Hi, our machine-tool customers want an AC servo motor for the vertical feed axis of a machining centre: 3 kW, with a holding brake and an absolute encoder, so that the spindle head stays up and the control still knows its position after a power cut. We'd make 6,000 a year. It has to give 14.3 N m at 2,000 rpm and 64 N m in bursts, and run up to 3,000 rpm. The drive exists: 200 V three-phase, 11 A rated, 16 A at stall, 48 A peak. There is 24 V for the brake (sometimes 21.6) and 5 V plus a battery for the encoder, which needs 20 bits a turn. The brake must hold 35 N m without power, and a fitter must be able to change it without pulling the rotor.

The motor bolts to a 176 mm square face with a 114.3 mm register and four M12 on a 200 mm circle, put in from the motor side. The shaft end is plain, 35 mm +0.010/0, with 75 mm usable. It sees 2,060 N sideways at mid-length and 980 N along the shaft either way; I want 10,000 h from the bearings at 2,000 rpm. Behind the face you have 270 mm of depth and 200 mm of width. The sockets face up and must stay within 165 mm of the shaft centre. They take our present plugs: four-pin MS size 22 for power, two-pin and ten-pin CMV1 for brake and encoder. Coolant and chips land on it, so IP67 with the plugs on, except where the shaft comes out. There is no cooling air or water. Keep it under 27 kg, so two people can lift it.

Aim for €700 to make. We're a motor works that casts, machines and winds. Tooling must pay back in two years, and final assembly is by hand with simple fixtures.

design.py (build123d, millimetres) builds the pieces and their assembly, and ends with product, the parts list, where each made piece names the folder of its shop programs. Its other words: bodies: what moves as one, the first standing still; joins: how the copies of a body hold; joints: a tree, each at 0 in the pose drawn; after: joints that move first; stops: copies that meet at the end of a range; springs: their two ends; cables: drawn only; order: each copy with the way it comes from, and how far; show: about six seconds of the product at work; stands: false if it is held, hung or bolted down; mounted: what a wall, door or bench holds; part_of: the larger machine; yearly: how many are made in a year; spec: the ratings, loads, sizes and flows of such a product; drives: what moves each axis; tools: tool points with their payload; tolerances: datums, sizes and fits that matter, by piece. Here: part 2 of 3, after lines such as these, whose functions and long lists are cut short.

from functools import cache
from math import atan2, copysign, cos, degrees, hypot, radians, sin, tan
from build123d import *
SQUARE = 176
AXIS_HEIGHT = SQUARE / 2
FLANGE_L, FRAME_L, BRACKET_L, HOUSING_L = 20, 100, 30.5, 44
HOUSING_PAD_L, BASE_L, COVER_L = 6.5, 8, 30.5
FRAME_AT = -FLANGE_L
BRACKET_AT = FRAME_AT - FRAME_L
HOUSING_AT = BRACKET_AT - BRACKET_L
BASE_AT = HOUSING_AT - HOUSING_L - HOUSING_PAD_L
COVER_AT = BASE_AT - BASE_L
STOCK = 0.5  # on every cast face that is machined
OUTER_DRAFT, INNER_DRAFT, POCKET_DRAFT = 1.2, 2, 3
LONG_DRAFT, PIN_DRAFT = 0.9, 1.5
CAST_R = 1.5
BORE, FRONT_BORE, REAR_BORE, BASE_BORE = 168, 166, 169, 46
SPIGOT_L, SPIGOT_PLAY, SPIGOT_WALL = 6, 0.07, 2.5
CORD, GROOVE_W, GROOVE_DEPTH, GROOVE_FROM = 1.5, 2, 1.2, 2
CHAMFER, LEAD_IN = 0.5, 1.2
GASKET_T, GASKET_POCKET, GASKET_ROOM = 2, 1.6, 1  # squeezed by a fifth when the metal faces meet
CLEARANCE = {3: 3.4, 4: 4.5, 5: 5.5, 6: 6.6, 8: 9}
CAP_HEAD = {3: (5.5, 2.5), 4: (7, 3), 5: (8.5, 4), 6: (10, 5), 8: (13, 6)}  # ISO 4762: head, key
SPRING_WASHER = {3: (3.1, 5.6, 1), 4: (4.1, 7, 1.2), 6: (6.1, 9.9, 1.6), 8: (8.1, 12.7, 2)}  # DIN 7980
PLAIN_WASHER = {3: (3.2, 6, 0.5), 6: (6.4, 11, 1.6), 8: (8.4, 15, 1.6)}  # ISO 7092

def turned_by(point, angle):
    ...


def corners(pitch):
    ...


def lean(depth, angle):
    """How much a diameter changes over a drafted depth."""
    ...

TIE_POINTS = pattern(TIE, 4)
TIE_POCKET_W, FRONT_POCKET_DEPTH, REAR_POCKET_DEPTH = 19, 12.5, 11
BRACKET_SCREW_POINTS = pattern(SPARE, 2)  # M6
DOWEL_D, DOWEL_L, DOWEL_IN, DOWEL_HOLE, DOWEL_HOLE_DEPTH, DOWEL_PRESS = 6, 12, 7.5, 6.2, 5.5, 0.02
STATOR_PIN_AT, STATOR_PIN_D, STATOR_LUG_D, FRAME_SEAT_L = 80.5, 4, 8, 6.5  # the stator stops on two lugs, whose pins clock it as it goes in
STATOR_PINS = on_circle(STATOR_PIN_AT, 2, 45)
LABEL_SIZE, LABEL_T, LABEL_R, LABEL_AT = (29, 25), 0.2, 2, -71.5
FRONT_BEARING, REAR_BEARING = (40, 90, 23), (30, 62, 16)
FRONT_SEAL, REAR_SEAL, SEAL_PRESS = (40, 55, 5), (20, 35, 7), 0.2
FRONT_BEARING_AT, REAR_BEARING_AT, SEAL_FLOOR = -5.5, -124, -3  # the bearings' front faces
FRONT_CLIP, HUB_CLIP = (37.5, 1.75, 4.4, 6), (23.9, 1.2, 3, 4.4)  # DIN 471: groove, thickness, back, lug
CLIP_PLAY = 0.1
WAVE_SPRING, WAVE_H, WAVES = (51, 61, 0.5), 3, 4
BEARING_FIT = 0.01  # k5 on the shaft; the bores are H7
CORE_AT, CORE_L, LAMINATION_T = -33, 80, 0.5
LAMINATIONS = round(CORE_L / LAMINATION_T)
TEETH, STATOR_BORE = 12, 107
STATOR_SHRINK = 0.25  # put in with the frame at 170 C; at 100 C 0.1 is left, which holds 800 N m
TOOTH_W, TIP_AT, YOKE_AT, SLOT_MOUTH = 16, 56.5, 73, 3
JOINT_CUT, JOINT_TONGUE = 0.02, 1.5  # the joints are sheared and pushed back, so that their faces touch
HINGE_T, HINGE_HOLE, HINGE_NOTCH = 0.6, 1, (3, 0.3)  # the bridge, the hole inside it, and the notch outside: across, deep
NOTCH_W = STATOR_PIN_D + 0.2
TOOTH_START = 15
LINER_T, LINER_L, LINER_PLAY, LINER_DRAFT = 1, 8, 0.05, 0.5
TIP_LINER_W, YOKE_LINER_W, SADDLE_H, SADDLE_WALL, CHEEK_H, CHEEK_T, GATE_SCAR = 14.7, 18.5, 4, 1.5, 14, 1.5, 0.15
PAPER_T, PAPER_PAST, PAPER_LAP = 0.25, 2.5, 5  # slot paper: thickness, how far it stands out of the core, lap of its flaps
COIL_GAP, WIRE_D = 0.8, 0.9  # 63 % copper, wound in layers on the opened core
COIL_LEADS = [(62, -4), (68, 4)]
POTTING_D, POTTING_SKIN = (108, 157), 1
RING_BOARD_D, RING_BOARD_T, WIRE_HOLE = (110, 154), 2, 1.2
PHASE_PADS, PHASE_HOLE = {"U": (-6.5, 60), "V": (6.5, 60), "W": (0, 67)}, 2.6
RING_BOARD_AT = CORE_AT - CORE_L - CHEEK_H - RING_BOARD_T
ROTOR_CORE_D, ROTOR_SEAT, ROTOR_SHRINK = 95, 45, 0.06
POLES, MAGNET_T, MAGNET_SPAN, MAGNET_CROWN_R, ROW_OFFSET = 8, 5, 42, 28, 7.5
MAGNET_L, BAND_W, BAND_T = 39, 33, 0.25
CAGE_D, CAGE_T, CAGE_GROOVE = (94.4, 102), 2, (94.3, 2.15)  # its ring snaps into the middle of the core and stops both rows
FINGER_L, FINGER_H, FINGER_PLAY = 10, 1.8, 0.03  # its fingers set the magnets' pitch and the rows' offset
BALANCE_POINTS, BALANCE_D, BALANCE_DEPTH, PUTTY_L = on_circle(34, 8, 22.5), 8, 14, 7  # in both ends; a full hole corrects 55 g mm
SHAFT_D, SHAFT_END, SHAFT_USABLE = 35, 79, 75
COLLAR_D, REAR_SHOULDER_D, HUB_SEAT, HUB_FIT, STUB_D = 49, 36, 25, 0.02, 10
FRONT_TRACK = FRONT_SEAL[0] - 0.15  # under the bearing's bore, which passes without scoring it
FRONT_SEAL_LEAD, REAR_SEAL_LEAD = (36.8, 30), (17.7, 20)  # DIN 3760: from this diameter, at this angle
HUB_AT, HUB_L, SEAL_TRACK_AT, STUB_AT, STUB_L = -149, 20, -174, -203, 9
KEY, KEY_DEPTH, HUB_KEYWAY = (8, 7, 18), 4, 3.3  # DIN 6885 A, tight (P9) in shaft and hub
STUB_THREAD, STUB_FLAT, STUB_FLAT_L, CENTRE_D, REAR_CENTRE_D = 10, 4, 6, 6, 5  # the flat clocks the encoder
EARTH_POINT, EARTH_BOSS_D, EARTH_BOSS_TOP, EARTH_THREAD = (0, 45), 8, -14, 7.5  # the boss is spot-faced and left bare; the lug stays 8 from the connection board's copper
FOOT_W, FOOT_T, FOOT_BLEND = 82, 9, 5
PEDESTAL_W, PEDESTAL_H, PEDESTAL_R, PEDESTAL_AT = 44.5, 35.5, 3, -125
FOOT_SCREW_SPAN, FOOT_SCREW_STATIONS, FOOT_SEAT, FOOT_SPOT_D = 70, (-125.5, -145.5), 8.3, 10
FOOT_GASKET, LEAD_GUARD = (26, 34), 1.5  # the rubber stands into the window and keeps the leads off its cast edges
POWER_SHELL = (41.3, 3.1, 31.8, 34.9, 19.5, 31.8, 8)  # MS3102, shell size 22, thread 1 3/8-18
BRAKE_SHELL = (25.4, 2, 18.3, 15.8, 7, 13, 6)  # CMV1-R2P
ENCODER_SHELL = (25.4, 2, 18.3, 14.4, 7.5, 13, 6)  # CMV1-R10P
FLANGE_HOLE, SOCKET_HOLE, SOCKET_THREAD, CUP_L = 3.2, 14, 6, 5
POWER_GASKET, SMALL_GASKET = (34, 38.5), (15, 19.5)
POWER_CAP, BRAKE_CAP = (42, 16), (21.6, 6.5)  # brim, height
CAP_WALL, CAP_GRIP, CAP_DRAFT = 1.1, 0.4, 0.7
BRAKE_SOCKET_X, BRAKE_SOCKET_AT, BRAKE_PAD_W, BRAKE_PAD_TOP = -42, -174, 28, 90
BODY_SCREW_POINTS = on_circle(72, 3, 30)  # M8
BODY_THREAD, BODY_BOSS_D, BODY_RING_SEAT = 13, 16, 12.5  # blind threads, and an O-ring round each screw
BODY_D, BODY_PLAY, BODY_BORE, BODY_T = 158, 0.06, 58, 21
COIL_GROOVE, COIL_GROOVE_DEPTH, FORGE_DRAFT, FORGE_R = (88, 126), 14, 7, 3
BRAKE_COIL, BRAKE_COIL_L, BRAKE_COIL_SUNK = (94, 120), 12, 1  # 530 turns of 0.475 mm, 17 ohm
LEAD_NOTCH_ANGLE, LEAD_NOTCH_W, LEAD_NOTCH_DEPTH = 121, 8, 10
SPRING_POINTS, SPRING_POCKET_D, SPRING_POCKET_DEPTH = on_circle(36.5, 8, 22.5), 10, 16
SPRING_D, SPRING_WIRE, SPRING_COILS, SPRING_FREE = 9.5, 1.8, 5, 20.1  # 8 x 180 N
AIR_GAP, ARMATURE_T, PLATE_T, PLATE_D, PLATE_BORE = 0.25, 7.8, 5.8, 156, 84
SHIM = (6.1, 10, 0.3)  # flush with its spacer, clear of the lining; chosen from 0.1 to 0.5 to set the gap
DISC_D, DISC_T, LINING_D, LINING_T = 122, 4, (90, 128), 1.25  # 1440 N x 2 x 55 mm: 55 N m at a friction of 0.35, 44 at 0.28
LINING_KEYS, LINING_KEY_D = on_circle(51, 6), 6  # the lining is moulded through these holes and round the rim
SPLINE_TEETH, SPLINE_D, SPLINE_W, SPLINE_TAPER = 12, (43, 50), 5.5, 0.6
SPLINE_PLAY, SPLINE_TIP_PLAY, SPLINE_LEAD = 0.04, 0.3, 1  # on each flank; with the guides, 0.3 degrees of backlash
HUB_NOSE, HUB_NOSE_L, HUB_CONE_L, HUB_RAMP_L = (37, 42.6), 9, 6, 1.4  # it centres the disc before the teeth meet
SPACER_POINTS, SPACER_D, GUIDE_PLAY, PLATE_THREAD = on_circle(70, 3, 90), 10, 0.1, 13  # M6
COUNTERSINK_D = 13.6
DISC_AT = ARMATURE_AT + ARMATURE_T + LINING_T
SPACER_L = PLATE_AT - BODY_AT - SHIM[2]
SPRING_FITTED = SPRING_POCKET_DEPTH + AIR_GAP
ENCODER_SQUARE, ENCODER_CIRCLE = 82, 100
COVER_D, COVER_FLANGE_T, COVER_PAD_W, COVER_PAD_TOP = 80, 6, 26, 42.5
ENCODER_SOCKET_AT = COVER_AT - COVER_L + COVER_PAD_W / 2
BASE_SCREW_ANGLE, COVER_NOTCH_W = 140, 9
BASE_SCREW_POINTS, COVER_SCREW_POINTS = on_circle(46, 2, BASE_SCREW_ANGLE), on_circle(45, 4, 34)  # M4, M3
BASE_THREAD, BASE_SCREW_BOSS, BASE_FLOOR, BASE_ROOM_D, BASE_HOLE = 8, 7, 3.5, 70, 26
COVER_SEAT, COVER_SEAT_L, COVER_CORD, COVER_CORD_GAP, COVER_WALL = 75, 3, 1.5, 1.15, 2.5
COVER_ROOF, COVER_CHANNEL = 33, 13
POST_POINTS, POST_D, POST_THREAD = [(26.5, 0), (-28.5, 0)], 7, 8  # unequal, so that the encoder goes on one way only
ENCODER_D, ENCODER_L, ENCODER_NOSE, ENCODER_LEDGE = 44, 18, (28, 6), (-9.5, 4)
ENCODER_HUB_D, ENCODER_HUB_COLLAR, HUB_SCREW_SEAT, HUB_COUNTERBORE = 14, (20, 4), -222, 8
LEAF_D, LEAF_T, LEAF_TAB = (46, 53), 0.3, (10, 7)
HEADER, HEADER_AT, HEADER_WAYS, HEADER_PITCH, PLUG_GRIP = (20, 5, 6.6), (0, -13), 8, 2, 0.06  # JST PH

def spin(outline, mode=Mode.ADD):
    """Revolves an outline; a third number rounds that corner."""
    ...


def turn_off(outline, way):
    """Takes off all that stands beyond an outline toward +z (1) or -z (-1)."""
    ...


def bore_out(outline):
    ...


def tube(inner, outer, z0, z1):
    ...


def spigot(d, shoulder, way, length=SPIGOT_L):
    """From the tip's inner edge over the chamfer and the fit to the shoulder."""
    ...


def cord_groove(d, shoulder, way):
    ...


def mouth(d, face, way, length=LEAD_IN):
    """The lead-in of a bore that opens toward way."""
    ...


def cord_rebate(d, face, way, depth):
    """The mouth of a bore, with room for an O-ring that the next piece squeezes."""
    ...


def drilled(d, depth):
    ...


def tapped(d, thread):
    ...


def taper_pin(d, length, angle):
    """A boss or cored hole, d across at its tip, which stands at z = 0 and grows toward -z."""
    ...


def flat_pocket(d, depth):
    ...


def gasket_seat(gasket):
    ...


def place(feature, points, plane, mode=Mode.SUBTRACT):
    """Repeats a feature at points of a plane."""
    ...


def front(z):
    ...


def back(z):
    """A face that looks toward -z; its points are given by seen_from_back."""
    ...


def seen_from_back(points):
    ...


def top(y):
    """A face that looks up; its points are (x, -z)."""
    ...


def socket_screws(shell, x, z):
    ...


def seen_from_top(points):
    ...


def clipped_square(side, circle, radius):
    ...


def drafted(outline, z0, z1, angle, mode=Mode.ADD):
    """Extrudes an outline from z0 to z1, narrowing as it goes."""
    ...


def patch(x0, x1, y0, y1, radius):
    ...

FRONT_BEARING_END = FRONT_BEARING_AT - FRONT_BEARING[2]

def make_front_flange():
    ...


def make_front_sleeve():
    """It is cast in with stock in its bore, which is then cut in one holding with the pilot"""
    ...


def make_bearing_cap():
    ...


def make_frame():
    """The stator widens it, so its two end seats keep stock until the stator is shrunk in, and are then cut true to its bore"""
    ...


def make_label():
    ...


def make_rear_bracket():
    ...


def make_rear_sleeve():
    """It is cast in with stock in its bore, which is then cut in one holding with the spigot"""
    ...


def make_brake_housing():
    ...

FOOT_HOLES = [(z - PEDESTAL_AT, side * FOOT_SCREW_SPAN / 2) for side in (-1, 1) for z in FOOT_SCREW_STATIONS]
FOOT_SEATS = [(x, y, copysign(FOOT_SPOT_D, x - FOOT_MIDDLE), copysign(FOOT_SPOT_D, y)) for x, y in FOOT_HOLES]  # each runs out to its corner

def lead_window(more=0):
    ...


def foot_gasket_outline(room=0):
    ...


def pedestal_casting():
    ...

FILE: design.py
def make_power_pedestal():
    with BuildPart() as pedestal:
        add(pedestal_casting())
        split(bisect_by=front(0), keep=Keep.TOP)
        split(bisect_by=front(PEDESTAL_H), keep=Keep.BOTTOM)
        with BuildSketch(front(FOOT_SEAT)):
            for x, y, u, v in FOOT_SEATS:
                add(patch(x - u / 2, x + 2 * u, y - v / 2, y + 2 * v, FOOT_SPOT_D / 2))
        extrude(amount=FOOT_T - FOOT_SEAT + 1, mode=Mode.SUBTRACT)
        place(drilled(CLEARANCE[5], FOOT_T), FOOT_HOLES, front(FOOT_SEAT))
        place(flat_pocket(gasket_seat(POWER_GASKET), GASKET_POCKET), [(0, 0)], front(PEDESTAL_H))
        place(tapped(3, SOCKET_THREAD + 2), corners(POWER_SHELL[2]), front(PEDESTAL_H))
    return pedestal.part


def make_foot_gasket():
    with BuildPart() as gasket:
        with BuildSketch():
            add(foot_gasket_outline())
            add(lead_window(-2 * LEAD_GUARD), mode=Mode.SUBTRACT)
        extrude(amount=GASKET_T)
    return gasket.part


# ================================================================ encoder base and cover
BASE_END = -BASE_L - COVER_SEAT_L
BASE_FRONT = [(BASE_HOLE, SPIGOT_L), *spigot(BASE_BORE, 0, 1), (ENCODER_CIRCLE + 2, 0)]
BASE_BACK = [(ENCODER_D - 2, BASE_END), *spigot(COVER_SEAT, -BASE_L, -1, COVER_SEAT_L), (ENCODER_CIRCLE + 2, -BASE_L)]
BASE_SEAL_BORE = [*mouth(REAR_SEAL[1], SPIGOT_L, 1), (REAR_SEAL[1], SPIGOT_L - REAR_SEAL[2]), (BASE_HOLE - 2, SPIGOT_L - REAR_SEAL[2])]
COVER_BORE = [*cord_rebate(COVER_SEAT, 0, 1, COVER_CORD_GAP), (COVER_SEAT, -COVER_SEAT_L - STOCK), (2 * COVER_ROOF - 2, -COVER_SEAT_L - STOCK)]
ENCODER_SOCKET = (0, ENCODER_SOCKET_AT - COVER_AT)


@cache
def base_casting():
    nose, tail = SPIGOT_L + STOCK, BASE_END - STOCK
    floor = SPIGOT_L - REAR_SEAL[2] + STOCK
    with BuildPart() as base:
        drafted(clipped_square(ENCODER_SQUARE, ENCODER_CIRCLE, 1), -BASE_L - STOCK, STOCK, INNER_DRAFT)
        place(taper_pin(BASE_BORE + 2 * STOCK, SPIGOT_L + 1, INNER_DRAFT), [(0, 0)], front(nose), Mode.ADD)
        place(taper_pin(COVER_SEAT + 2 * STOCK, COVER_SEAT_L + 1, INNER_DRAFT), [(0, 0)], back(tail), Mode.ADD)
        bore_out([(BASE_ROOM_D, tail), (BASE_ROOM_D - 1, -BASE_FLOOR, 1), (BASE_HOLE, -BASE_FLOOR), (BASE_HOLE + 0.4, floor),
                  (REAR_SEAL[1] - 1.3, floor), (REAR_SEAL[1] - STOCK, nose)])
        place(taper_pin(POST_D, -tail - BASE_FLOOR + 1, INNER_DRAFT), seen_from_back(POST_POINTS), back(tail), Mode.ADD)
    return base.part


def make_encoder_base():
    with BuildPart() as base:
        add(base_casting())
        turn_off(BASE_FRONT, 1)
        turn_off(BASE_BACK, -1)
        spin(cord_groove(BASE_BORE, 0, 1), Mode.SUBTRACT)
        bore_out(BASE_SEAL_BORE)
        place(drilled(CLEARANCE[4], BASE_L + 1), BASE_SCREW_POINTS, front(0))
        place(drilled(3, BASE_L + 1), COVER_SCREW_POINTS, front(0))  # M3, through
        place(tapped(3, POST_THREAD), seen_from_back(POST_POINTS), back(BASE_END))
    return base.part


@cache
def cover_casting():
    with BuildSketch() as flange:
        add(clipped_square(ENCODER_SQUARE, ENCODER_CIRCLE, 1))
        with PolarLocations(Vector(BASE_SCREW_POINTS[0]).length + COVER_NOTCH_W / 2, 2, BASE_SCREW_ANGLE):
            SlotOverall(2 * COVER_NOTCH_W - 1, COVER_NOTCH_W - 0.6, mode=Mode.SUBTRACT)
    with BuildSketch() as room:
        Circle(COVER_SEAT / 2 - STOCK / 2)
        with Locations((0, COVER_ROOF)):
            Rectangle(COVER_PAD_W + 2, COVER_D, align=(Align.CENTER, Align.MIN), mode=Mode.SUBTRACT)  # a pad for the receptacle's screws
        fillet(room.vertices().filter_by(lambda v: v.Y > COVER_ROOF / 2), 0.5)
    with BuildPart() as cover:
        spin([(0, 0), (COVER_D + lean(COVER_L, LONG_DRAFT), 0), (COVER_D, -COVER_L, CAST_R), (0, -COVER_L)])
        drafted(flange.sketch, STOCK, -COVER_FLANGE_T, INNER_DRAFT)
        drafted(patch(-COVER_PAD_W / 2 - 0.5, COVER_PAD_W / 2 + 0.5, COVER_ROOF - 3, COVER_PAD_TOP + 0.9, 0.8), STOCK, -COVER_L, LONG_DRAFT)
        drafted(room.sketch, STOCK, COVER_WALL - COVER_L, PIN_DRAFT, Mode.SUBTRACT)
        drafted(patch(-COVER_CHANNEL / 2, COVER_CHANNEL / 2, COVER_ROOF - 3, COVER_SEAT / 2 - 1, 1.5), STOCK, COVER_WALL - COVER_L, PIN_DRAFT, Mode.SUBTRACT)
    return cover.part


def make_encoder_cover():
    x, z = ENCODER_SOCKET
    with BuildPart() as cover:
        add(cover_casting())
        split(bisect_by=front(0), keep=Keep.BOTTOM)
        split(bisect_by=top(COVER_PAD_TOP), keep=Keep.BOTTOM)
        bore_out(COVER_BORE)
        place(drilled(CLEARANCE[3], COVER_FLANGE_T + 1), COVER_SCREW_POINTS, front(0))
        place(drilled(SOCKET_HOLE, COVER_PAD_TOP - COVER_ROOF + 2), [(x, -z)], top(COVER_PAD_TOP))
        place(flat_pocket(gasket_seat(SMALL_GASKET), GASKET_POCKET), [(x, -z)], top(COVER_PAD_TOP))
        place(tapped(3, SOCKET_THREAD), seen_from_top(socket_screws(ENCODER_SHELL, x, z)), top(COVER_PAD_TOP))
    return cover.part


REAR_BEARING_END = REAR_BEARING_AT - REAR_BEARING[2]
CORE_END, HUB_END, STUB_END = CORE_AT - CORE_L, HUB_AT - HUB_L, STUB_AT - STUB_L
KEY_AT = HUB_AT - HUB_L / 2
# diameter and rear end of each step, from the front
SHAFT_STEPS = [(SHAFT_D, SHAFT_END - SHAFT_USABLE), (FRONT_TRACK, FRONT_BEARING_AT + FRONT_CLIP[1] / 2), (FRONT_BEARING[0] + BEARING_FIT, FRONT_BEARING_END),
               (COLLAR_D, CORE_AT), (ROTOR_SEAT + ROTOR_SHRINK, CORE_END), (REAR_SHOULDER_D, REAR_BEARING_AT), (REAR_BEARING[0] + BEARING_FIT, HUB_AT),
               (HUB_SEAT + HUB_FIT, SEAL_TRACK_AT), (REAR_SEAL[0], STUB_AT), (STUB_D - 0.01, STUB_END)]
# where a step's edge is no plain chamfer: the diameter that it starts from, and its angle
SHAFT_LEADS = {SHAFT_D: (SHAFT_D - 2, 45), FRONT_TRACK: FRONT_SEAL_LEAD, REAR_SEAL[0]: REAR_SEAL_LEAD}
CLIP_GROOVES = [(FRONT_CLIP[0], FRONT_BEARING_AT, FRONT_BEARING_AT + FRONT_CLIP[1] + CLIP_PLAY), (HUB_CLIP[0], HUB_END - HUB_CLIP[1] - CLIP_PLAY, HUB_END)]
GROUND = [d for d, _ in SHAFT_STEPS if d not in (COLLAR_D, REAR_SHOULDER_D)]


def centre_depth(d):
    return d / 2 / tan(radians(30))


def shaft_outline(stock=0):
    """From the front end to the rear one, with a chamfer on every step; stock lies on the ground steps."""
    outline, start = [], SHAFT_END
    diameters = [0, *(d for d, _ in SHAFT_STEPS), 0]
    for before, (d, end), after in zip(diameters, SHAFT_STEPS, diameters[2:]):
        small, angle = SHAFT_LEADS.get(d, (d - 2 * CHAMFER, 45))
        full = d + 2 * stock if d in GROUND else d
        lead = (full - small) / 2 / tan(radians(angle))
        outline += [(small, start), (full, start - lead)] if before < small else [(full, start)]
        outline += [(full, end + lead), (small, end)] if after < small else [(full, end)]
        start = end
    return outline


def make_shaft():
    with BuildPart() as shaft:
        spin([(0, SHAFT_END - centre_depth(CENTRE_D)), (CENTRE_D, SHAFT_END), *shaft_outline(), (REAR_CENTRE_D, STUB_END), (0, STUB_END + centre_depth(REAR_CENTRE_D))])
        for d, z0, z1 in CLIP_GROOVES:
            spin(tube(d, COLLAR_D, z0, z1), Mode.SUBTRACT)
        with BuildSketch(top(HUB_SEAT / 2 - KEY_DEPTH)):
            with Locations((0, -KEY_AT)):
                SlotOverall(KEY[2], KEY[0], rotation=90)
        extrude(amount=KEY[1], mode=Mode.SUBTRACT)
        with Locations((0, STUB_FLAT, STUB_END)):
            Box(STUB_D, STUB_D, 2 * STUB_FLAT_L, align=(Align.CENTER, Align.MIN, Align.CENTER), mode=Mode.SUBTRACT)
        place(tapped(4, STUB_THREAD), [(0, 0)], back(STUB_END))
    return shaft.part


def chamfered_tube(inner, outer, length, inside=CHAMFER, outside=CHAMFER):
    return [(inner + 2 * inside, 0), (outer - 2 * outside, 0), (outer, outside), (outer, length - outside),
            (outer - 2 * outside, length), (inner + 2 * inside, length), (inner, length - inside), (inner, inside)]


ROTOR_CORE = chamfered_tube(ROTOR_SEAT, ROTOR_CORE_D, CORE_L, 1)
ROTOR_GROOVE = tube(CAGE_GROOVE[0], ROTOR_CORE_D + 2, (CORE_L - CAGE_GROOVE[1]) / 2, (CORE_L + CAGE_GROOVE[1]) / 2)


def make_rotor_core():
    with BuildPart() as core:
        spin(ROTOR_CORE)
        spin(ROTOR_GROOVE, Mode.SUBTRACT)
        for end in (front(CORE_L), back(0)):
            place(drilled(BALANCE_D, BALANCE_DEPTH), BALANCE_POINTS, end)
    return core.part


def make_magnet_cage():
    """A ring between the two rows, with a finger in each gap between two magnets."""
    foot = ROTOR_CORE_D / 2 + FINGER_PLAY
    half = foot * tan(radians(180 / POLES - MAGNET_SPAN / 2)) - FINGER_PLAY
    with BuildPart() as cage:
        spin(tube(*CAGE_D, -CAGE_T / 2, CAGE_T / 2))
        for way, offset_angle in ((1, 0), (-1, ROW_OFFSET)):
            with BuildPart(mode=Mode.PRIVATE) as finger:
                drafted(plain_patch(foot, foot + FINGER_H, half), way * CAGE_T / 2, way * (CAGE_T / 2 + FINGER_L), LINER_DRAFT)
            with PolarLocations(0, POLES, 180 / POLES + offset_angle):
                add(finger.part)
    return cage.part


def make_balancing_putty():
    """z = 0 is the mouth of its hole; which holes take how much is found on the balancing machine."""
    with BuildPart() as putty:
        add(drilled(BALANCE_D, BALANCE_DEPTH))
        split(bisect_by=front(PUTTY_L - BALANCE_DEPTH), keep=Keep.BOTTOM)
    return putty.part


CROWN_CENTRE = ROTOR_CORE_D / 2 + MAGNET_T - MAGNET_CROWN_R


def make_rotor_magnet():
    reach = ROTOR_CORE_D
    with BuildPart() as magnet:
        with BuildSketch():
            with Locations((0, CROWN_CENTRE)):
                Circle(MAGNET_CROWN_R)
            Circle(ROTOR_CORE_D / 2, mode=Mode.SUBTRACT)
            Polygon((0, 0), turned_by((0, reach), -MAGNET_SPAN / 2), turned_by((0, reach), MAGNET_SPAN / 2), align=None, mode=Mode.INTERSECT)
        extrude(amount=MAGNET_L)
    return magnet.part


def make_rotor_band():
    """Glass tape, drawn taut from crown to crown."""
    with BuildPart() as band:
        with BuildSketch() as section:
            for radius, mode in ((MAGNET_CROWN_R + BAND_T, Mode.ADD), (MAGNET_CROWN_R, Mode.SUBTRACT)):
                with BuildSketch(mode=mode) as hull:
                    RegularPolygon(CROWN_CENTRE + radius / cos(radians(180 / POLES)), POLES)
                    fillet(hull.vertices(), radius)
        extrude(amount=BAND_W)
    return band.part


# ================================================================ stator
HALF_PITCH = 180 / TEETH
BED = LINER_PLAY + LINER_T  # from the iron to the insulator's faces, on which the paper lies
BED_FROM, BED_TO, BED_INSIDE = TIP_AT + BED, YOKE_AT - BED, TOOTH_W / 2 + BED
COIL_FROM, COIL_TO, COIL_INSIDE = BED_FROM + PAPER_T, BED_TO - PAPER_T, BED_INSIDE + PAPER_T
SADDLE_R = SADDLE_H - PAPER_PAST
CHEEKS = [(BED_FROM - CHEEK_T, BED_FROM, TIP_LINER_W), (BED_TO, BED_TO + CHEEK_T, YOKE_LINER_W)]
# a joint runs from the slot's corner out to its hinge; the last one is cut right through, as a tongue and groove
JOINT_FROM, JOINT_TO = YOKE_AT / cos(radians(HALF_PITCH)), BORE / 2 - HINGE_NOTCH[1]
JOINT_ANGLES = [HALF_PITCH * (2 * k + 1) for k in range(TEETH)]
HINGE_HOLE_AT, HINGE_NOTCH_AT = JOINT_TO - HINGE_T - HINGE_HOLE / 2, JOINT_TO + HINGE_NOTCH[0] / 2
HINGE_CUT = [(JOINT_FROM - 1, 0), (HINGE_HOLE_AT, 0)]
CLOSING_CUT = [(JOINT_FROM - 1, 0), *(((JOINT_FROM + JOINT_TO) / 2 + k * JOINT_TONGUE, (1 - abs(k)) * JOINT_TONGUE) for k in (-1, 0, 1)), (HINGE_HOLE_AT, 0)]
# the last notch reaches in to its joint, and takes the weld
HINGE_NOTCHES = [turned_by((HINGE_NOTCH_AT - (HINGE_T + HINGE_HOLE) * (k == 0), 0), angle) for k, angle in enumerate(JOINT_ANGLES)]
JOINTS = [[turned_by(p, angle) for p in (CLOSING_CUT if k == 0 else HINGE_CUT)] for k, angle in enumerate(JOINT_ANGLES)]


def slot_outline():
    """The slot between the tooth on +x and the next one, with its mouth."""
    mouth_at = lambda r: turned_by((r, -SLOT_MOUTH / 2), HALF_PITCH)
    tip_end = (TIP_AT + SLOT_MOUTH / 2 * -sin(radians(HALF_PITCH))) / cos(radians(HALF_PITCH))
    half = [mouth_at(STATOR_BORE / 2 - 2), mouth_at(tip_end), (TIP_AT, TOOTH_W / 2), (YOKE_AT, TOOTH_W / 2)]
    other = [turned_by((x, -y), 2 * HALF_PITCH) for x, y in reversed(half)]
    return [*half, (YOKE_AT, YOKE_AT * tan(radians(HALF_PITCH))), *other]


def make_lamination():
    """Twelve segments on eleven thin hinges. The stack is opened to a straight chain, which leaves 16 mm between the tooth tips
    and 6 mm between full coils, wound there, closed round a mandrel and tacked by laser in the notch of the twelfth joint."""
    with BuildPart() as lamination:
        with BuildSketch():
            Circle((BORE + STATOR_SHRINK) / 2)
            Circle(STATOR_BORE / 2, mode=Mode.SUBTRACT)
            with PolarLocations(0, TEETH):
                Polygon(*slot_outline(), align=None, mode=Mode.SUBTRACT)
            with PolarLocations(BORE / 2, TEETH):
                SlotCenterToCenter(BORE - 2 * STATOR_PIN_AT, NOTCH_W, mode=Mode.SUBTRACT)  # for the winder's jaws and the frame's pins
            with Locations(*HINGE_NOTCHES):
                Circle(HINGE_NOTCH[0] / 2, mode=Mode.SUBTRACT)
            with Locations(*[joint[-1] for joint in JOINTS[1:]]):
                Circle(HINGE_HOLE / 2, mode=Mode.SUBTRACT)
            for joint, angle in zip(JOINTS, JOINT_ANGLES):
                u, v = turned_by((0, JOINT_CUT / 2), angle)
                Polygon(*[(x - u, y - v) for x, y in joint], *[(x + u, y + v) for x, y in joint[::-1]], align=None, mode=Mode.SUBTRACT)
        extrude(amount=LAMINATION_T)
    return lamination.part


def one_side(points, side):
    """An outline beside the tooth on +x, on its +y (1) or -y side (-1)."""
    with BuildSketch() as outline:
        Polygon(*[(x, side * y) for x, y in points[::side]], align=None)
    return outline.sketch


def insulator_leg(side, play=LINER_PLAY):
    tip, yoke, flank = TIP_AT + play, YOKE_AT - play, TOOTH_W / 2 + play
    return one_side([(tip, flank), (yoke, flank), (yoke, YOKE_LINER_W), (BED_TO, YOKE_LINER_W),
                     (BED_TO, BED_INSIDE), (BED_FROM, BED_INSIDE), (BED_FROM, TIP_LINER_W), (tip, TIP_LINER_W)], side)


def plain_patch(x0, x1, half):
    with BuildSketch() as outline:
        with Locations(((x0 + x1) / 2, 0)):
            Rectangle(x1 - x0, 2 * half)
    return outline.sketch


def make_tooth_insulator():
    """A hollow saddle with two cheeks on the tooth's end, and a short leg down each of its flanks."""
    with BuildPart() as insulator:
        with BuildSketch(Plane.YZ.offset(BED_FROM - CHEEK_T / 2)) as saddle:
            Rectangle(2 * BED_INSIDE, SADDLE_H, align=(Align.CENTER, Align.MIN))
            fillet(saddle.vertices().group_by(Axis.Y)[-1], SADDLE_R - PAPER_T)
        extrude(amount=BED_TO - BED_FROM + CHEEK_T)
        for cheek in CHEEKS:
            drafted(plain_patch(*cheek), 0, CHEEK_H, LINER_DRAFT)
        drafted(patch(BED_FROM + 0.3, BED_TO - 0.3, SADDLE_WALL - BED_INSIDE, BED_INSIDE - SADDLE_WALL, 1), 0, SADDLE_H - SADDLE_WALL, INNER_DRAFT, Mode.SUBTRACT)
        for side in (1, -1):
            drafted(insulator_leg(side), 0, -LINER_L, LINER_DRAFT)
    return insulator.part


def coil_edge(x, layers=0):
    """A point on the coil's outer flank, or on so many layers of paper over it."""
    return (x, x * tan(radians(HALF_PITCH)) - COIL_GAP + layers * PAPER_T / cos(radians(HALF_PITCH)))


def paper_outline(side):
    lap_from, lap_to = (BED_FROM + BED_TO - PAPER_LAP) / 2, (BED_FROM + BED_TO + PAPER_LAP) / 2
    return one_side([(BED_FROM, BED_INSIDE), (BED_TO, BED_INSIDE), coil_edge(BED_TO, 1), coil_edge(lap_to, 1), coil_edge(lap_to, 2),
                     coil_edge(lap_from, 2), coil_edge(lap_from, 1), coil_edge(BED_FROM, 1)], side)


def make_slot_paper():
    """It lines tooth, tip and yoke in one length. After winding its two flaps are folded over the coil and lapped, which parts the phases."""
    with BuildPart() as paper:
        with BuildSketch():
            add(paper_outline(1))
            Polygon((COIL_FROM, COIL_INSIDE), (COIL_TO, COIL_INSIDE), coil_edge(COIL_TO), coil_edge(COIL_FROM), align=None, mode=Mode.SUBTRACT)
        extrude(amount=CORE_L / 2 + PAPER_PAST, both=True)
    return paper.part


def winding(more=0, ends=(COIL_FROM, COIL_TO)):
    """The outside of a coil, which thickens toward the yoke; z = 0 is the core's rear face."""
    with BuildPart() as outside:
        for x in ends:
            build = coil_edge(x)[1] - COIL_INSIDE + more
            with BuildSketch(Plane.YZ.offset(x)):
                with Locations((0, CORE_L / 2)):
                    RectangleRounded(2 * (COIL_INSIDE + build), CORE_L + 2 * (SADDLE_H + build), SADDLE_R + build)
        loft(ruled=True)
    return outside.part


def make_coil():
    with BuildPart() as coil:
        add(winding())
        with BuildSketch(Plane.YZ):
            with Locations((0, CORE_L / 2)):
                RectangleRounded(2 * COIL_INSIDE, CORE_L + 2 * SADDLE_H, SADDLE_R)
        extrude(amount=BORE, mode=Mode.SUBTRACT)
        with BuildSketch(front(-SADDLE_H - 1)):
            with Locations(*COIL_LEADS):
                Circle(WIRE_D / 2)
        extrude(amount=SADDLE_H - CHEEK_H - RING_BOARD_T)
    return coil.part


def potting(height, leads=(), lugs=()):
    """Resin round the coil ends, from the core's face toward -z."""
    with BuildPart() as tooth:
        add(winding(0.05, (BED_FROM - 0.05, BED_TO + 0.05)))
        for (x0, x1, half), scar in zip(CHEEKS, (0, GATE_SCAR)):
            extrude(plain_patch(x0, x1 + scar, half), amount=CHEEK_H, dir=(0, 0, -1))
        for side in (1, -1):
            extrude(paper_outline(side), amount=PAPER_PAST, dir=(0, 0, -1))
        for x, y in leads:
            with Locations((x, y, -CHEEK_H)):
                Cylinder(WIRE_HOLE / 2, CHEEK_H)
    with BuildPart() as resin:
        spin(tube(*POTTING_D, -height, 0))
        with PolarLocations(0, TEETH):
            add(tooth.part, mode=Mode.SUBTRACT)
        for x, y in lugs:
            with Locations((x, y, 0)):
                Cylinder(STATOR_LUG_D / 2 + 1, 2 * height, mode=Mode.SUBTRACT)
    return resin.part


def make_front_potting():
    return potting(CHEEK_H + POTTING_SKIN, lugs=seen_from_back([turned_by(pin, -TOOTH_START) for pin in STATOR_PINS]))


def make_rear_potting():
    return potting(CHEEK_H, COIL_LEADS)


def make_slot_potting():
    """The same pour, under vacuum, fills each slot round its two papers and closes its mouth."""
    with BuildPart() as resin:
        with BuildSketch():
            Polygon(*slot_outline(), align=None)
            Circle(POTTING_D[0] / 2, mode=Mode.SUBTRACT)
            add(paper_outline(1), mode=Mode.SUBTRACT)
            add(paper_outline(-1), rotation=2 * HALF_PITCH, mode=Mode.SUBTRACT)
        extrude(amount=CORE_L)
        for z in (0, CORE_L - LINER_L):
            with BuildSketch(front(z)):
                add(insulator_leg(1, -LINER_PLAY))
                add(insulator_leg(-1, -LINER_PLAY), rotation=2 * HALF_PITCH)
            extrude(amount=LINER_L, mode=Mode.SUBTRACT)
    return resin.part


COIL_PADS = [[turned_by(lead, TOOTH_START + 2 * HALF_PITCH * k) for lead in COIL_LEADS] for k in range(TEETH)]


def make_connection_board():
    with BuildPart() as board:
        with BuildSketch():
            Circle(RING_BOARD_D[1] / 2)
            Circle(RING_BOARD_D[0] / 2, mode=Mode.SUBTRACT)
            with Locations(*[pad for pads in COIL_PADS for pad in pads]):
                Circle(WIRE_HOLE / 2, mode=Mode.SUBTRACT)
            with Locations(*PHASE_PADS.values()):
                Circle(PHASE_HOLE / 2, mode=Mode.SUBTRACT)
        extrude(amount=RING_BOARD_T)
    return board.part


# ================================================================ brake
GROOVE_LEAN = lean(COIL_GROOVE_DEPTH, FORGE_DRAFT)

COIL_GROOVE_SECTION = [(COIL_GROOVE[0], 0), (COIL_GROOVE[1], 0), (COIL_GROOVE[1] - GROOVE_LEAN, -COIL_GROOVE_DEPTH, FORGE_R), (COIL_GROOVE[0] + GROOVE_LEAN, -COIL_GROOVE_DEPTH, FORGE_R)]
NOTCH_ENDS = [turned_by((d / 2, 0), LEAD_NOTCH_ANGLE) for d in (COIL_GROOVE[1] - LEAD_NOTCH_W, BODY_D + LEAD_NOTCH_W + 2)]


def make_magnet_body():
    with BuildPart() as body:
        spin([(d, z - BODY_T) for d, z in chamfered_tube(BODY_BORE, BODY_D - BODY_PLAY, BODY_T)])
        spin(COIL_GROOVE_SECTION, Mode.SUBTRACT)
        with Locations(*SPRING_POINTS):
            Hole(SPRING_POCKET_D / 2, SPRING_POCKET_DEPTH)
        place(tapped(8, BODY_THREAD), seen_from_back(BODY_SCREW_POINTS), back(-BODY_T))
        place(tapped(6, PLATE_THREAD), SPACER_POINTS, front(0))
        with BuildSketch():
            with BuildLine():
                way_out = Line(*NOTCH_ENDS, mode=Mode.PRIVATE)
            SlotArc(way_out, LEAD_NOTCH_W)
        extrude(amount=-LEAD_NOTCH_DEPTH, mode=Mode.SUBTRACT)
    return body.part


BRAKE_COIL_SECTION = [(*corner, 1.5) for corner in tube(*BRAKE_COIL, -BRAKE_COIL_SUNK - BRAKE_COIL_L, -BRAKE_COIL_SUNK)]


def make_brake_coil():
    with BuildPart() as coil:
        spin(BRAKE_COIL_SECTION)
    return coil.part


def make_brake_potting():
    with BuildPart() as resin:
        spin(COIL_GROOVE_SECTION)
        split(bisect_by=front(-BRAKE_COIL_SUNK), keep=Keep.BOTTOM)
        spin([*BRAKE_COIL_SECTION[:2], (BRAKE_COIL[1], 0), (BRAKE_COIL[0], 0)], Mode.SUBTRACT)
    return resin.part


def make_brake_spring():
    with BuildPart() as spring:
        spin(tube(SPRING_D - 2 * SPRING_WIRE, SPRING_D, 0, SPRING_FITTED))
    return spring.part


GUIDE_W = SPACER_D + GUIDE_PLAY


def armature_outline(guide=GUIDE_W):
    with BuildSketch() as outline:
        Circle(PLATE_D / 2)
        Circle(BODY_BORE / 2, mode=Mode.SUBTRACT)
        with PolarLocations(Vector(SPACER_POINTS[0]).length + GUIDE_W, 3, 90):
            SlotCenterToCenter(2 * GUIDE_W, guide, mode=Mode.SUBTRACT)
    return outline.sketch


def make_armature():
    with BuildPart() as armature:
        extrude(armature_outline(), amount=ARMATURE_T)
    return armature.part


def make_fixed_plate():
    with BuildPart() as plate:
        spin(tube(PLATE_BORE, PLATE_D, 0, PLATE_T))
        with Locations(front(PLATE_T)), Locations(*SPACER_POINTS):
            CounterSinkHole(CLEARANCE[6] / 2, COUNTERSINK_D / 2, counter_sink_angle=90)
    return plate.part


SPACER = [(CLEARANCE[6], 0), *chamfered_tube(CLEARANCE[6], SPACER_D, SPACER_L, outside=0.3)[1:5], (CLEARANCE[6], SPACER_L)]


def make_spacer():
    with BuildPart() as spacer:
        spin(SPACER)
    return spacer.part


def spline_points(play=0, tip_play=0):
    """Twelve teeth with leaning flanks; the hub is smaller by the play, square to each flank, and by more at tips and roots."""
    slope = 2 * SPLINE_TAPER / ((SPLINE_D[1] - SPLINE_D[0]) / 2)
    root, tip, half = SPLINE_D[0] / 2 - tip_play, SPLINE_D[1] / 2 - tip_play, SPLINE_W / 2 + slope * tip_play - play * hypot(1, slope)
    tooth = [(root, -half - SPLINE_TAPER), (tip, SPLINE_TAPER - half), (tip, half - SPLINE_TAPER), (root, half + SPLINE_TAPER)]
    return [turned_by(p, 360 * k / SPLINE_TEETH) for k in range(SPLINE_TEETH) for p in tooth]


SPLINE_R, HUB_TIPS = 1, SPLINE_D[1] - 2 * SPLINE_TIP_PLAY
HUB_FRONT = [(HUB_TIPS - 2 * SPLINE_LEAD, HUB_L), (HUB_TIPS + 2 * SPLINE_LEAD, HUB_L - 2 * SPLINE_LEAD)]
HUB_BACK = [(HUB_NOSE[0], 0), (HUB_NOSE[1], HUB_CONE_L), (HUB_NOSE[1], HUB_NOSE_L), (SPLINE_D[1], HUB_NOSE_L + HUB_RAMP_L)]


def spline_outline(play=0, tip_play=0):
    with BuildSketch() as outline:
        Polygon(*spline_points(play, tip_play), align=None)
        fillet(outline.vertices(), SPLINE_R)
    return outline.sketch


def hub_bore(less=0):
    with BuildSketch() as bore:
        Circle(HUB_SEAT / 2 - less)
        Rectangle(KEY[0] - 2 * less, HUB_SEAT / 2 + HUB_KEYWAY - less, align=(Align.CENTER, Align.MIN))
        fillet(bore.vertices().group_by(Axis.Y)[-1], 0.25)
    return bore.sketch


def make_brake_hub():
    with BuildPart() as hub:
        with BuildSketch():
            add(spline_outline(SPLINE_PLAY, SPLINE_TIP_PLAY))
            add(hub_bore(), mode=Mode.SUBTRACT)
        extrude(amount=HUB_L)
        for outline, face, way in ((HUB_BACK, 0, -1), (HUB_FRONT, HUB_L, 1)):
            bore_out(mouth(HUB_SEAT, face, way, CHAMFER))
            turn_off(outline, way)
    return hub.part


def make_brake_disc():
    with BuildPart() as disc:
        with BuildSketch():
            Circle(DISC_D / 2)
            add(spline_outline(), mode=Mode.SUBTRACT)
            with Locations(*LINING_KEYS):
                Circle(LINING_KEY_D / 2, mode=Mode.SUBTRACT)
        extrude(amount=DISC_T)
    return disc.part


def make_brake_lining(stock=0):
    """Both faces in one moulding over the disc, finished flat and parallel within 0.02."""
    skin = LINING_T + stock
    edge = LINING_D[1] - lean(DISC_T / 2 + skin, PIN_DRAFT)
    with BuildPart() as lining:
        spin([(LINING_D[0], -skin), (edge, -skin), (LINING_D[1], DISC_T / 2), (edge, DISC_T + skin), (LINING_D[0], DISC_T + skin)])
        add(make_brake_disc(), mode=Mode.SUBTRACT)
    return lining.part


# ================================================================ the bought encoder; z = 0 is the face of its spring on the posts
ENCODER_AT = BASE_AT + BASE_END
ENCODER_BACK = -LEAF_T - ENCODER_L
HEADER_SEAT = -LEAF_T - ENCODER_LEDGE[1]


def encoder_hub_outline(play=0):
    d, (collar, length), nose = ENCODER_HUB_D + 2 * play, ENCODER_HUB_COLLAR, STUB_AT - ENCODER_AT
    return [(d, nose), (d, length + play), (collar + 2 * play, length + play), (collar + 2 * play, -play), (d, -play), (d, ENCODER_BACK)]


def make_encoder_body():
    with BuildPart() as body:
        spin([(0, ENCODER_NOSE[1]), (ENCODER_NOSE[0], ENCODER_NOSE[1], 0.5), (ENCODER_NOSE[0], -LEAF_T), (ENCODER_D, -LEAF_T), (ENCODER_D, ENCODER_BACK, 1), (0, ENCODER_BACK)])
        bore_out(encoder_hub_outline(0.05))
        with Locations((0, ENCODER_LEDGE[0], HEADER_SEAT)):
            Box(ENCODER_D, ENCODER_D, ENCODER_L, align=(Align.CENTER, Align.MAX, Align.MAX), mode=Mode.SUBTRACT)  # a ledge for the header
    return body.part


def make_encoder_hub():
    """A blind hollow shaft with a flat; one screw draws it against the motor shaft's shoulder."""
    nose, seat = STUB_AT - ENCODER_AT, HUB_SCREW_SEAT - ENCODER_AT
    floor = nose - STUB_L - 0.5
    with BuildPart() as hub:
        spin([*encoder_hub_outline(), (HUB_COUNTERBORE, ENCODER_BACK), (HUB_COUNTERBORE, seat), (CLEARANCE[4], seat), (CLEARANCE[4], floor), (STUB_D, floor),
              *mouth(STUB_D, nose, 1, CHAMFER)[::-1]])
        with Locations((0, STUB_FLAT + 0.01, floor)):
            Box(STUB_D - 2, 1.5, STUB_FLAT_L, align=(Align.CENTER, Align.MIN, Align.MIN))
    return hub.part


def make_encoder_spring():
    """A flat ring, fast to the encoder at top and bottom and to the posts at both sides."""
    with BuildPart() as leaf:
        with BuildSketch():
            Circle(LEAF_D[1] / 2)
            with Locations(*POST_POINTS):
                Circle(POST_D / 2 + 0.5)
            Circle(LEAF_D[0] / 2, mode=Mode.SUBTRACT)
            with GridLocations(0, LEAF_D[0] - LEAF_TAB[1] + 2, 1, 2):
                Rectangle(*LEAF_TAB)
            with Locations(*POST_POINTS):
                Circle(FLANGE_HOLE / 2, mode=Mode.SUBTRACT)
        extrude(amount=-LEAF_T)
    return leaf.part


def make_header():
    with BuildPart() as header:
        Box(*HEADER, align=(Align.CENTER, Align.CENTER, Align.MIN))
        with Locations((0, 0, 1.5)):
            Box(HEADER[0] - 1.2, HEADER[1] - 1.2, HEADER[2], align=(Align.CENTER, Align.CENTER, Align.MIN), mode=Mode.SUBTRACT)
            Box(4.2, HEADER[1], HEADER[2], align=(Align.CENTER, Align.MIN, Align.MIN), mode=Mode.SUBTRACT)  # the key's slot
    return header.part


def make_plug():
    with BuildPart() as plug:
        Box(HEADER[0] - 1.2, HEADER[1] - 1.2 + PLUG_GRIP, HEADER[2], align=(Align.CENTER, Align.CENTER, Align.MIN))
        Box(4, HEADER[1] / 2, HEADER[2], align=(Align.CENTER, Align.MIN, Align.MIN))
        with GridLocations(HEADER_PITCH, 0, HEADER_WAYS, 1), Locations((0, 0, HEADER[2])):
            Hole(0.6, 2)
    return plug.part


# ================================================================ receptacles, their gaskets and shipping caps
def flange_plate(shell):
    with BuildSketch() as plate:
        RectangleRounded(shell[0], shell[0], (shell[0] - shell[2]) / 2 - 0.3)
        with Locations(*corners(shell[2])):
            Circle(FLANGE_HOLE / 2, mode=Mode.SUBTRACT)
    return plate.sketch


def insert_d(shell):
    return shell[5] - 2


def retaining_rib(shell, d):
    """It holds an insert in its shell, or a contact in its insert."""
    return tube(0, d + min(0.4 * d, 1), -shell[6] / 2, 0)


def receptacle(shell, pitch, turns, notch=None):
    """z = 0 is the underside of the flange; the coupling thread shows as rings."""
    _, t, _, barrel, height, rear, depth = shell
    rim = t + height
    thread = [p for k in range(turns) for p in ((barrel, rim - (k + 0.8) * pitch), (barrel - pitch, rim - (k + 1.15) * pitch), (barrel, rim - (k + 1.5) * pitch))]
    mouth_d = max(insert_d(shell), barrel - 4) + 0.8
    with BuildPart() as body:
        extrude(flange_plate(shell), amount=t)
        spin([(0, -depth), (rear, -depth), (rear, 0), (barrel, 0), *thread[::-1], (barrel, rim - 0.4), (barrel - 0.8, rim), (0, rim)])
        bore_out([(mouth_d, rim), (mouth_d, t), (insert_d(shell), t), (insert_d(shell), -depth)])
        spin(retaining_rib(shell, insert_d(shell)), Mode.SUBTRACT)
        with Locations((-mouth_d / 2 - 0.3, 0, t)):
            Box(1.4, pitch * 1.6, height - 1, align=(Align.MIN, Align.CENTER, Align.MIN))  # polarising key
        if notch:
            with Locations(Location((0, 0, rim), (0, 0, -30))):
                Box(2 * barrel, notch[0], 2 * notch[1], mode=Mode.SUBTRACT)
    return body.part


def contact(shell, d, cup):
    tip = shell[1] + shell[4] - d - 1
    with BuildPart() as pin:
        spin([(0, -shell[6] - cup), (d, -shell[6] - cup), (d, tip, 0.4 * d), (0, tip)])
        spin(retaining_rib(shell, d))
    return pin.part


def socket_insert(shell, pins, pin):
    with BuildPart() as insert:
        spin(tube(0, insert_d(shell), -shell[6], shell[1]))
        spin(retaining_rib(shell, insert_d(shell)))
        place(pin, pins, front(0))
    return insert.part


def make_power_gasket():
    return ring(*POWER_GASKET, GASKET_T)


def make_small_gasket():
    return ring(*SMALL_GASKET, GASKET_T)


def shipping_cap(shell, size):
    """z = 0 lies on the barrel's rim; the bore narrows toward it and grips there."""
    brim, height = size
    bore, skirt = shell[3] - CAP_GRIP, height - CAP_WALL
    with BuildPart() as cap:
        spin([(0, 0), (bore, 0, 0.3), (bore + lean(skirt, CAP_DRAFT), -skirt), (bore + 2 * CAP_WALL + 0.2, -skirt), (bore + 2 * CAP_WALL + 0.2 + lean(skirt, CAP_DRAFT), 0, 0.3),
              (brim, 0), (brim, CAP_WALL, 0.4), (0, CAP_WALL)])
    return cap.part


def make_power_cap():
    return shipping_cap(POWER_SHELL, POWER_CAP)


def make_brake_cap():
    return shipping_cap(BRAKE_SHELL, BRAKE_CAP)


# ================================================================ standard parts
def ring(inner, outer, height):
    with BuildPart() as part:
        spin(tube(inner, outer, 0, height))
    return part.part


def socket_screw(d, length, head, key, floor):
    """head: its outline from the shank to the top."""
    edge = min(0.6, 0.12 * d)
    with BuildPart() as screw:
        spin([(0, -length), (d - 2 * edge, -length), (d, edge - length), *head, (0, head[-1][1])])
        with BuildSketch(front(floor)):
            if key:
                RegularPolygon(key / 2, 6, major_radius=False)
            else:
                Rectangle(d, d / 4)
                Rectangle(d / 4, d)
        extrude(amount=d, mode=Mode.SUBTRACT)
    return screw.part


def cap_screw(d, length):
    head, key = CAP_HEAD[d]
    return socket_screw(d, length, [(d, 0), (head, 0), (head, 0.9 * d), (head - 0.18 * d, d)], key, 0.45 * d)


def pan_screw(length):
    return socket_screw(3, length, [(3, 0), (5.6, 0), (5.6, 1.1), (4.9, 1.8), (3.2, 2.4)], 0, 1)  # M3


def button_screw(length):
    return socket_screw(4, length, [(4, 0), (7.6, 0), (7.6, 0.4), (6.3, 1.5), (4, 2.2)], 2.5, 0.9)  # M4


def countersunk_screw(length):
    return socket_screw(6, length, [(6, -3.72), (13.44, 0)], 4, -2.6)  # M6


def dowel_pin(d):
    with BuildPart() as dowel:
        Cylinder(d / 2, DOWEL_L, align=(Align.CENTER, Align.CENTER, Align.MIN))
        chamfer(dowel.edges().filter_by(GeomType.CIRCLE), d / 10)
    return dowel.part


def make_key():
    with BuildPart() as key:
        with BuildSketch():
            SlotOverall(KEY[2], KEY[0], rotation=90)
        extrude(amount=KEY[1])
        chamfer(key.edges().group_by(Axis.Z)[-1], 0.3)
    return key.part


def o_ring(bore, cord):
    with BuildPart() as part:
        Torus((bore + cord) / 2, cord / 2)
    return part.part


def land(bearing):
    return bearing[0] + 0.3 * (bearing[1] - bearing[0])


def ball_track(bearing, mode, play=0):
    d, outside, width = bearing
    with Locations((0, 0, width / 2)):
        Torus((d + outside) / 4, 0.15 * (outside - d) + play, mode=mode)


def inner_ring(bearing):
    with BuildPart() as part:
        spin(chamfered_tube(bearing[0], land(bearing), bearing[2], 1, 0.2))
        ball_track(bearing, Mode.SUBTRACT, 0.03)
    return part.part


def outer_ring(bearing):
    """With its balls, cage and both seals."""
    d, outside, width = bearing
    seals, lip = outside - 0.28 * (outside - d), land(bearing) + 0.1
    with BuildPart() as part:
        spin([(lip, 0.6), (seals, 0.6), (seals, 0), (outside, 0, 1), (outside, width, 1), (seals, width), (seals, width - 0.6), (lip, width - 0.6)])
        ball_track(bearing, Mode.ADD)
    return part.part


def lip_seal(seal):
    """Closed face at z = 0, lip toward +z."""
    d, outside, width = seal
    with BuildPart() as part:
        spin([(d + 1, 0), (outside - 1, 0), (outside + SEAL_PRESS, 0.5), (outside + SEAL_PRESS, width), (outside - 3, width), (outside - 3, 1.5), (d + 4, 1.5),
              (d + 4, width - 1), (d + 1.5, width - 1), (d - 0.45, width - 2.2), (d + 1.5, 2)])
    return part.part


def circlip(clip):
    groove, t, back_w, lug = clip
    shift = back_w / 4
    with BuildPart() as part:
        with BuildSketch():
            with Locations((0, -shift)):
                Circle(groove / 2 + back_w - shift)
            with Locations((0, groove / 2 + lug / 2 - 1)):
                RectangleRounded(2 * lug + 1, lug + 2, lug / 3)
            Circle(groove / 2, mode=Mode.SUBTRACT)
            Rectangle(1.5, groove, align=(Align.CENTER, Align.MIN), mode=Mode.SUBTRACT)
            with Locations((0, groove / 2 + lug / 2)), GridLocations(lug + 1, 0, 2, 1):
                Circle(lug / 5, mode=Mode.SUBTRACT)
        extrude(amount=t)
    return part.part


def make_wave_spring():
    inner, outer, t = WAVE_SPRING
    with BuildPart() as wave:
        for angle in range(0, 360 // WAVES + 1, 9):
            rise = (WAVE_H - t) * (1 - cos(radians(WAVES * angle))) / 2
            with BuildSketch(Plane.XZ.rotated((0, 0, angle))):
                with Locations((inner / 2, rise)):
                    Rectangle((outer - inner) / 2, t, align=Align.MIN)
        loft(ruled=True)
    with BuildPart() as spring:
        with PolarLocations(0, WAVES):
            add(wave.part)
    return spring.part


LUG_T, LUG_REACH, LUG_ANGLE = 0.8, 14, 180


def make_earth_lug():
    with BuildPart() as lug:
        with BuildSketch():
            Circle(4)
            Rectangle(LUG_REACH, 4, align=(Align.MIN, Align.CENTER))
            Circle(2.15, mode=Mode.SUBTRACT)
        extrude(amount=LUG_T)
        with Locations((LUG_REACH, 0, 2.2)):
            Cylinder(2.1, 7, rotation=(0, 90, 0), align=(Align.CENTER, Align.CENTER, Align.MAX))
    return lug.part


# ================================================================ the motor
MOTOR = Plane((0, 0, AXIS_HEIGHT), (0, 1, 0), (1, 0, 0)).location


def at(z, point=(0, 0), angle=0):
    return MOTOR * Location((*point, z), (0, 0, angle))


def facing_back(z, point=(0, 0), angle=0):
    return at(z, point, angle) * Location((0, 0, 0), (0, 180, 0))


def above(y, x, z):
    """Upright, y over the axis, x across and z along it."""
    return Location((z, x, AXIS_HEIGHT + y))


def world(x, y, z):
    return [z, x, AXIS_HEIGHT + y]


def washers(d):
    return PLAIN_WASHER[d][2] + SPRING_WASHER[d][2]


PEDESTAL_TOP = SQUARE / 2 + PEDESTAL_H
POWER_SOCKET_PLACE = above(PEDESTAL_TOP, 0, PEDESTAL_AT)
BRAKE_SOCKET_PLACE = above(BRAKE_PAD_TOP, BRAKE_SOCKET_X, BRAKE_SOCKET_AT)
ENCODER_SOCKET_PLACE = above(COVER_PAD_TOP, 0, ENCODER_SOCKET_AT)
REAR_SEAT, HOUSING_BACK = HOUSING_AT - HOUSING_L + REAR_POCKET_DEPTH, HOUSING_AT - HOUSING_L
COVER_SCREW_SEAT, EARTH_AT = COVER_AT - COVER_FLANGE_T, BRACKET_AT + EARTH_BOSS_TOP
CORD_AT = GROOVE_FROM + GROOVE_W / 2
TOOTH_ANGLES = [TOOTH_START + 2 * HALF_PITCH * k for k in range(TEETH)]
CORE_MIDDLE = CORE_AT - CORE_L / 2
ROWS = [(CORE_MIDDLE + CAGE_T / 2, 0), (CORE_MIDDLE - CAGE_T / 2 - MAGNET_L, ROW_OFFSET)]
M8_SEATS = ([at(-FRONT_POCKET_DEPTH, p) for p in TIE_POINTS] + [facing_back(REAR_SEAT, p) for p in TIE_POINTS]
            + [facing_back(HOUSING_BACK, p) for p in BODY_SCREW_POINTS])
M6_SEATS = [facing_back(HOUSING_AT, p) for p in BRACKET_SCREW_POINTS]
M4_SEATS = [facing_back(COVER_AT, p) for p in BASE_SCREW_POINTS] + [at(EARTH_AT + LUG_T, EARTH_POINT)]
M3_SEATS = ([POWER_SOCKET_PLACE * Pos(*p, POWER_SHELL[1] + PLAIN_WASHER[3][2]) for p in corners(POWER_SHELL[2])] + [facing_back(COVER_SCREW_SEAT, p) for p in COVER_SCREW_POINTS]
            + [socket * Pos(*p, BRAKE_SHELL[1]) for socket in (BRAKE_SOCKET_PLACE, ENCODER_SOCKET_PLACE) for p in corners(BRAKE_SHELL[2])]
            + [facing_back(ENCODER_AT - LEAF_T, p) for p in POST_POINTS])
HEADER_PLACE = facing_back(ENCODER_AT + HEADER_SEAT, HEADER_AT)

if __name__ == "__main__":
    lamination, insulator, coil, magnet, band = make_lamination(), make_tooth_insulator(), make_coil(), make_rotor_magnet(), make_rotor_band()
    paper, slot_potting, putty = make_slot_paper(), make_slot_potting(), make_balancing_putty()
    spring, spacer, small_gasket, dowel = make_brake_spring(), make_spacer(), make_small_gasket(), dowel_pin(DOWEL_D)
    power_pin, brake_pin, encoder_pin = contact(POWER_SHELL, 3.6, CUP_L), contact(BRAKE_SHELL, 1.6, 2), contact(ENCODER_SHELL, 0.8, 2)
    screw_o_ring = o_ring(CLEARANCE[8], CORD)
    stator_pin, shim = dowel_pin(STATOR_PIN_D), ring(*SHIM)
    plain = {d: ring(*size) for d, size in PLAIN_WASHER.items()}
    split_ring = {d: ring(*size) for d, size in SPRING_WASHER.items()}
    front_screw, rear_screw, body_screw, bracket_screw = cap_screw(8, 25), cap_screw(8, 80), cap_screw(8, 20), cap_screw(6, 45)
    bearing_screw, foot_screw, base_screw, power_screw = button_screw(12), cap_screw(5, 16), cap_screw(4, 16), cap_screw(3, 10)
    cover_screw, small_screw, plate_screw = pan_screw(12), pan_screw(8), countersunk_screw(30)
    assembly = Compound(children=[
        at(0) * make_front_flange(),  # Front flange-1
        at(0) * make_front_sleeve(),  # Front sleeve-1
        at(FRAME_AT) * make_frame(),  # Frame-1
        at(BRACKET_AT) * make_rear_bracket(),  # Rear bracket-1
        at(BRACKET_AT) * make_rear_sleeve(),  # Rear sleeve-1
        at(HOUSING_AT) * make_brake_housing(),  # Brake housing-1
        at(BASE_AT) * make_encoder_base(),  # Encoder base-1
        at(COVER_AT) * make_encoder_cover(),  # Encoder cover-1
        above(SQUARE / 2, 0, PEDESTAL_AT) * make_power_pedestal(),  # Power pedestal-1
        Location((LABEL_AT, -SQUARE / 2, AXIS_HEIGHT), (90, 0, 0)) * make_label(),  # Label-1
        *[at(CORE_AT - (k + 1) * LAMINATION_T, angle=TOOTH_START) * lamination for k in range(LAMINATIONS)],  # Lamination
        *[at(CORE_AT, angle=a) * insulator for a in TOOTH_ANGLES],  # Tooth insulator
        *[at(CORE_END, angle=a) * Rot(180, 0, 0) * insulator for a in TOOTH_ANGLES],  # Tooth insulator
        *[at(CORE_MIDDLE, angle=a) * Rot(flip, 0, 0) * paper for flip in (0, 180) for a in TOOTH_ANGLES],  # Slot paper
        *[at(CORE_END, angle=a) * coil for a in TOOTH_ANGLES],  # Coil
        at(CORE_AT, angle=TOOTH_START) * Rot(180, 0, 0) * make_front_potting(),  # Front potting-1
        at(CORE_END, angle=TOOTH_START) * make_rear_potting(),  # Rear potting-1
        *[at(CORE_END, angle=a) * slot_potting for a in TOOTH_ANGLES],  # Slot potting
        at(RING_BOARD_AT) * make_connection_board(),  # Connection board-1
        at(0) * make_shaft(),  # Shaft-1
        at(CORE_END) * make_rotor_core(),  # Rotor core-1
        at(CORE_MIDDLE) * make_magnet_cage(),  # Magnet cage-1
        *[mouth_of_hole * putty for mouth_of_hole in (at(CORE_AT, BALANCE_POINTS[0]), facing_back(CORE_END, BALANCE_POINTS[3]))],  # Balancing putty
        *[at(z, angle=a + 360 * k / POLES) * magnet for z, a in ROWS for k in range(POLES)],  # Rotor magnet
        *[at(z + (MAGNET_L - BAND_W) / 2, angle=a) * band for z, a in ROWS],  # Rotor band
        at(FRONT_BEARING_END) * inner_ring(FRONT_BEARING),  # Front bearing inner ring-1
        at(FRONT_BEARING_END) * outer_ring(FRONT_BEARING),  # Front bearing outer ring-1
        at(REAR_BEARING_END) * inner_ring(REAR_BEARING),  # Rear bearing inner ring-1
        at(REAR_BEARING_END) * outer_ring(REAR_BEARING),  # Rear bearing outer ring-1
        at(0) * make_bearing_cap(),  # Bearing cap-1
        at(FRONT_BEARING_AT) * circlip(FRONT_CLIP),  # Bearing circlip-1
        at(REAR_BEARING_END - WAVE_H) * make_wave_spring(),  # Wave spring-1
        at(SEAL_FLOOR) * lip_seal(FRONT_SEAL),  # Shaft seal-1
        at(BASE_AT + SPIGOT_L - REAR_SEAL[2]) * lip_seal(REAR_SEAL),  # Dust seal-1
        MOTOR * top(HUB_SEAT / 2 - KEY_DEPTH).location * Pos(0, -KEY_AT) * make_key(),  # Key-1
        at(HUB_END) * make_brake_hub(),  # Brake hub-1
        at(HUB_END - HUB_CLIP[1]) * circlip(HUB_CLIP),  # Hub circlip-1
        at(DISC_AT) * make_brake_disc(),  # Brake disc-1
        at(DISC_AT) * make_brake_lining(),  # Brake lining-1
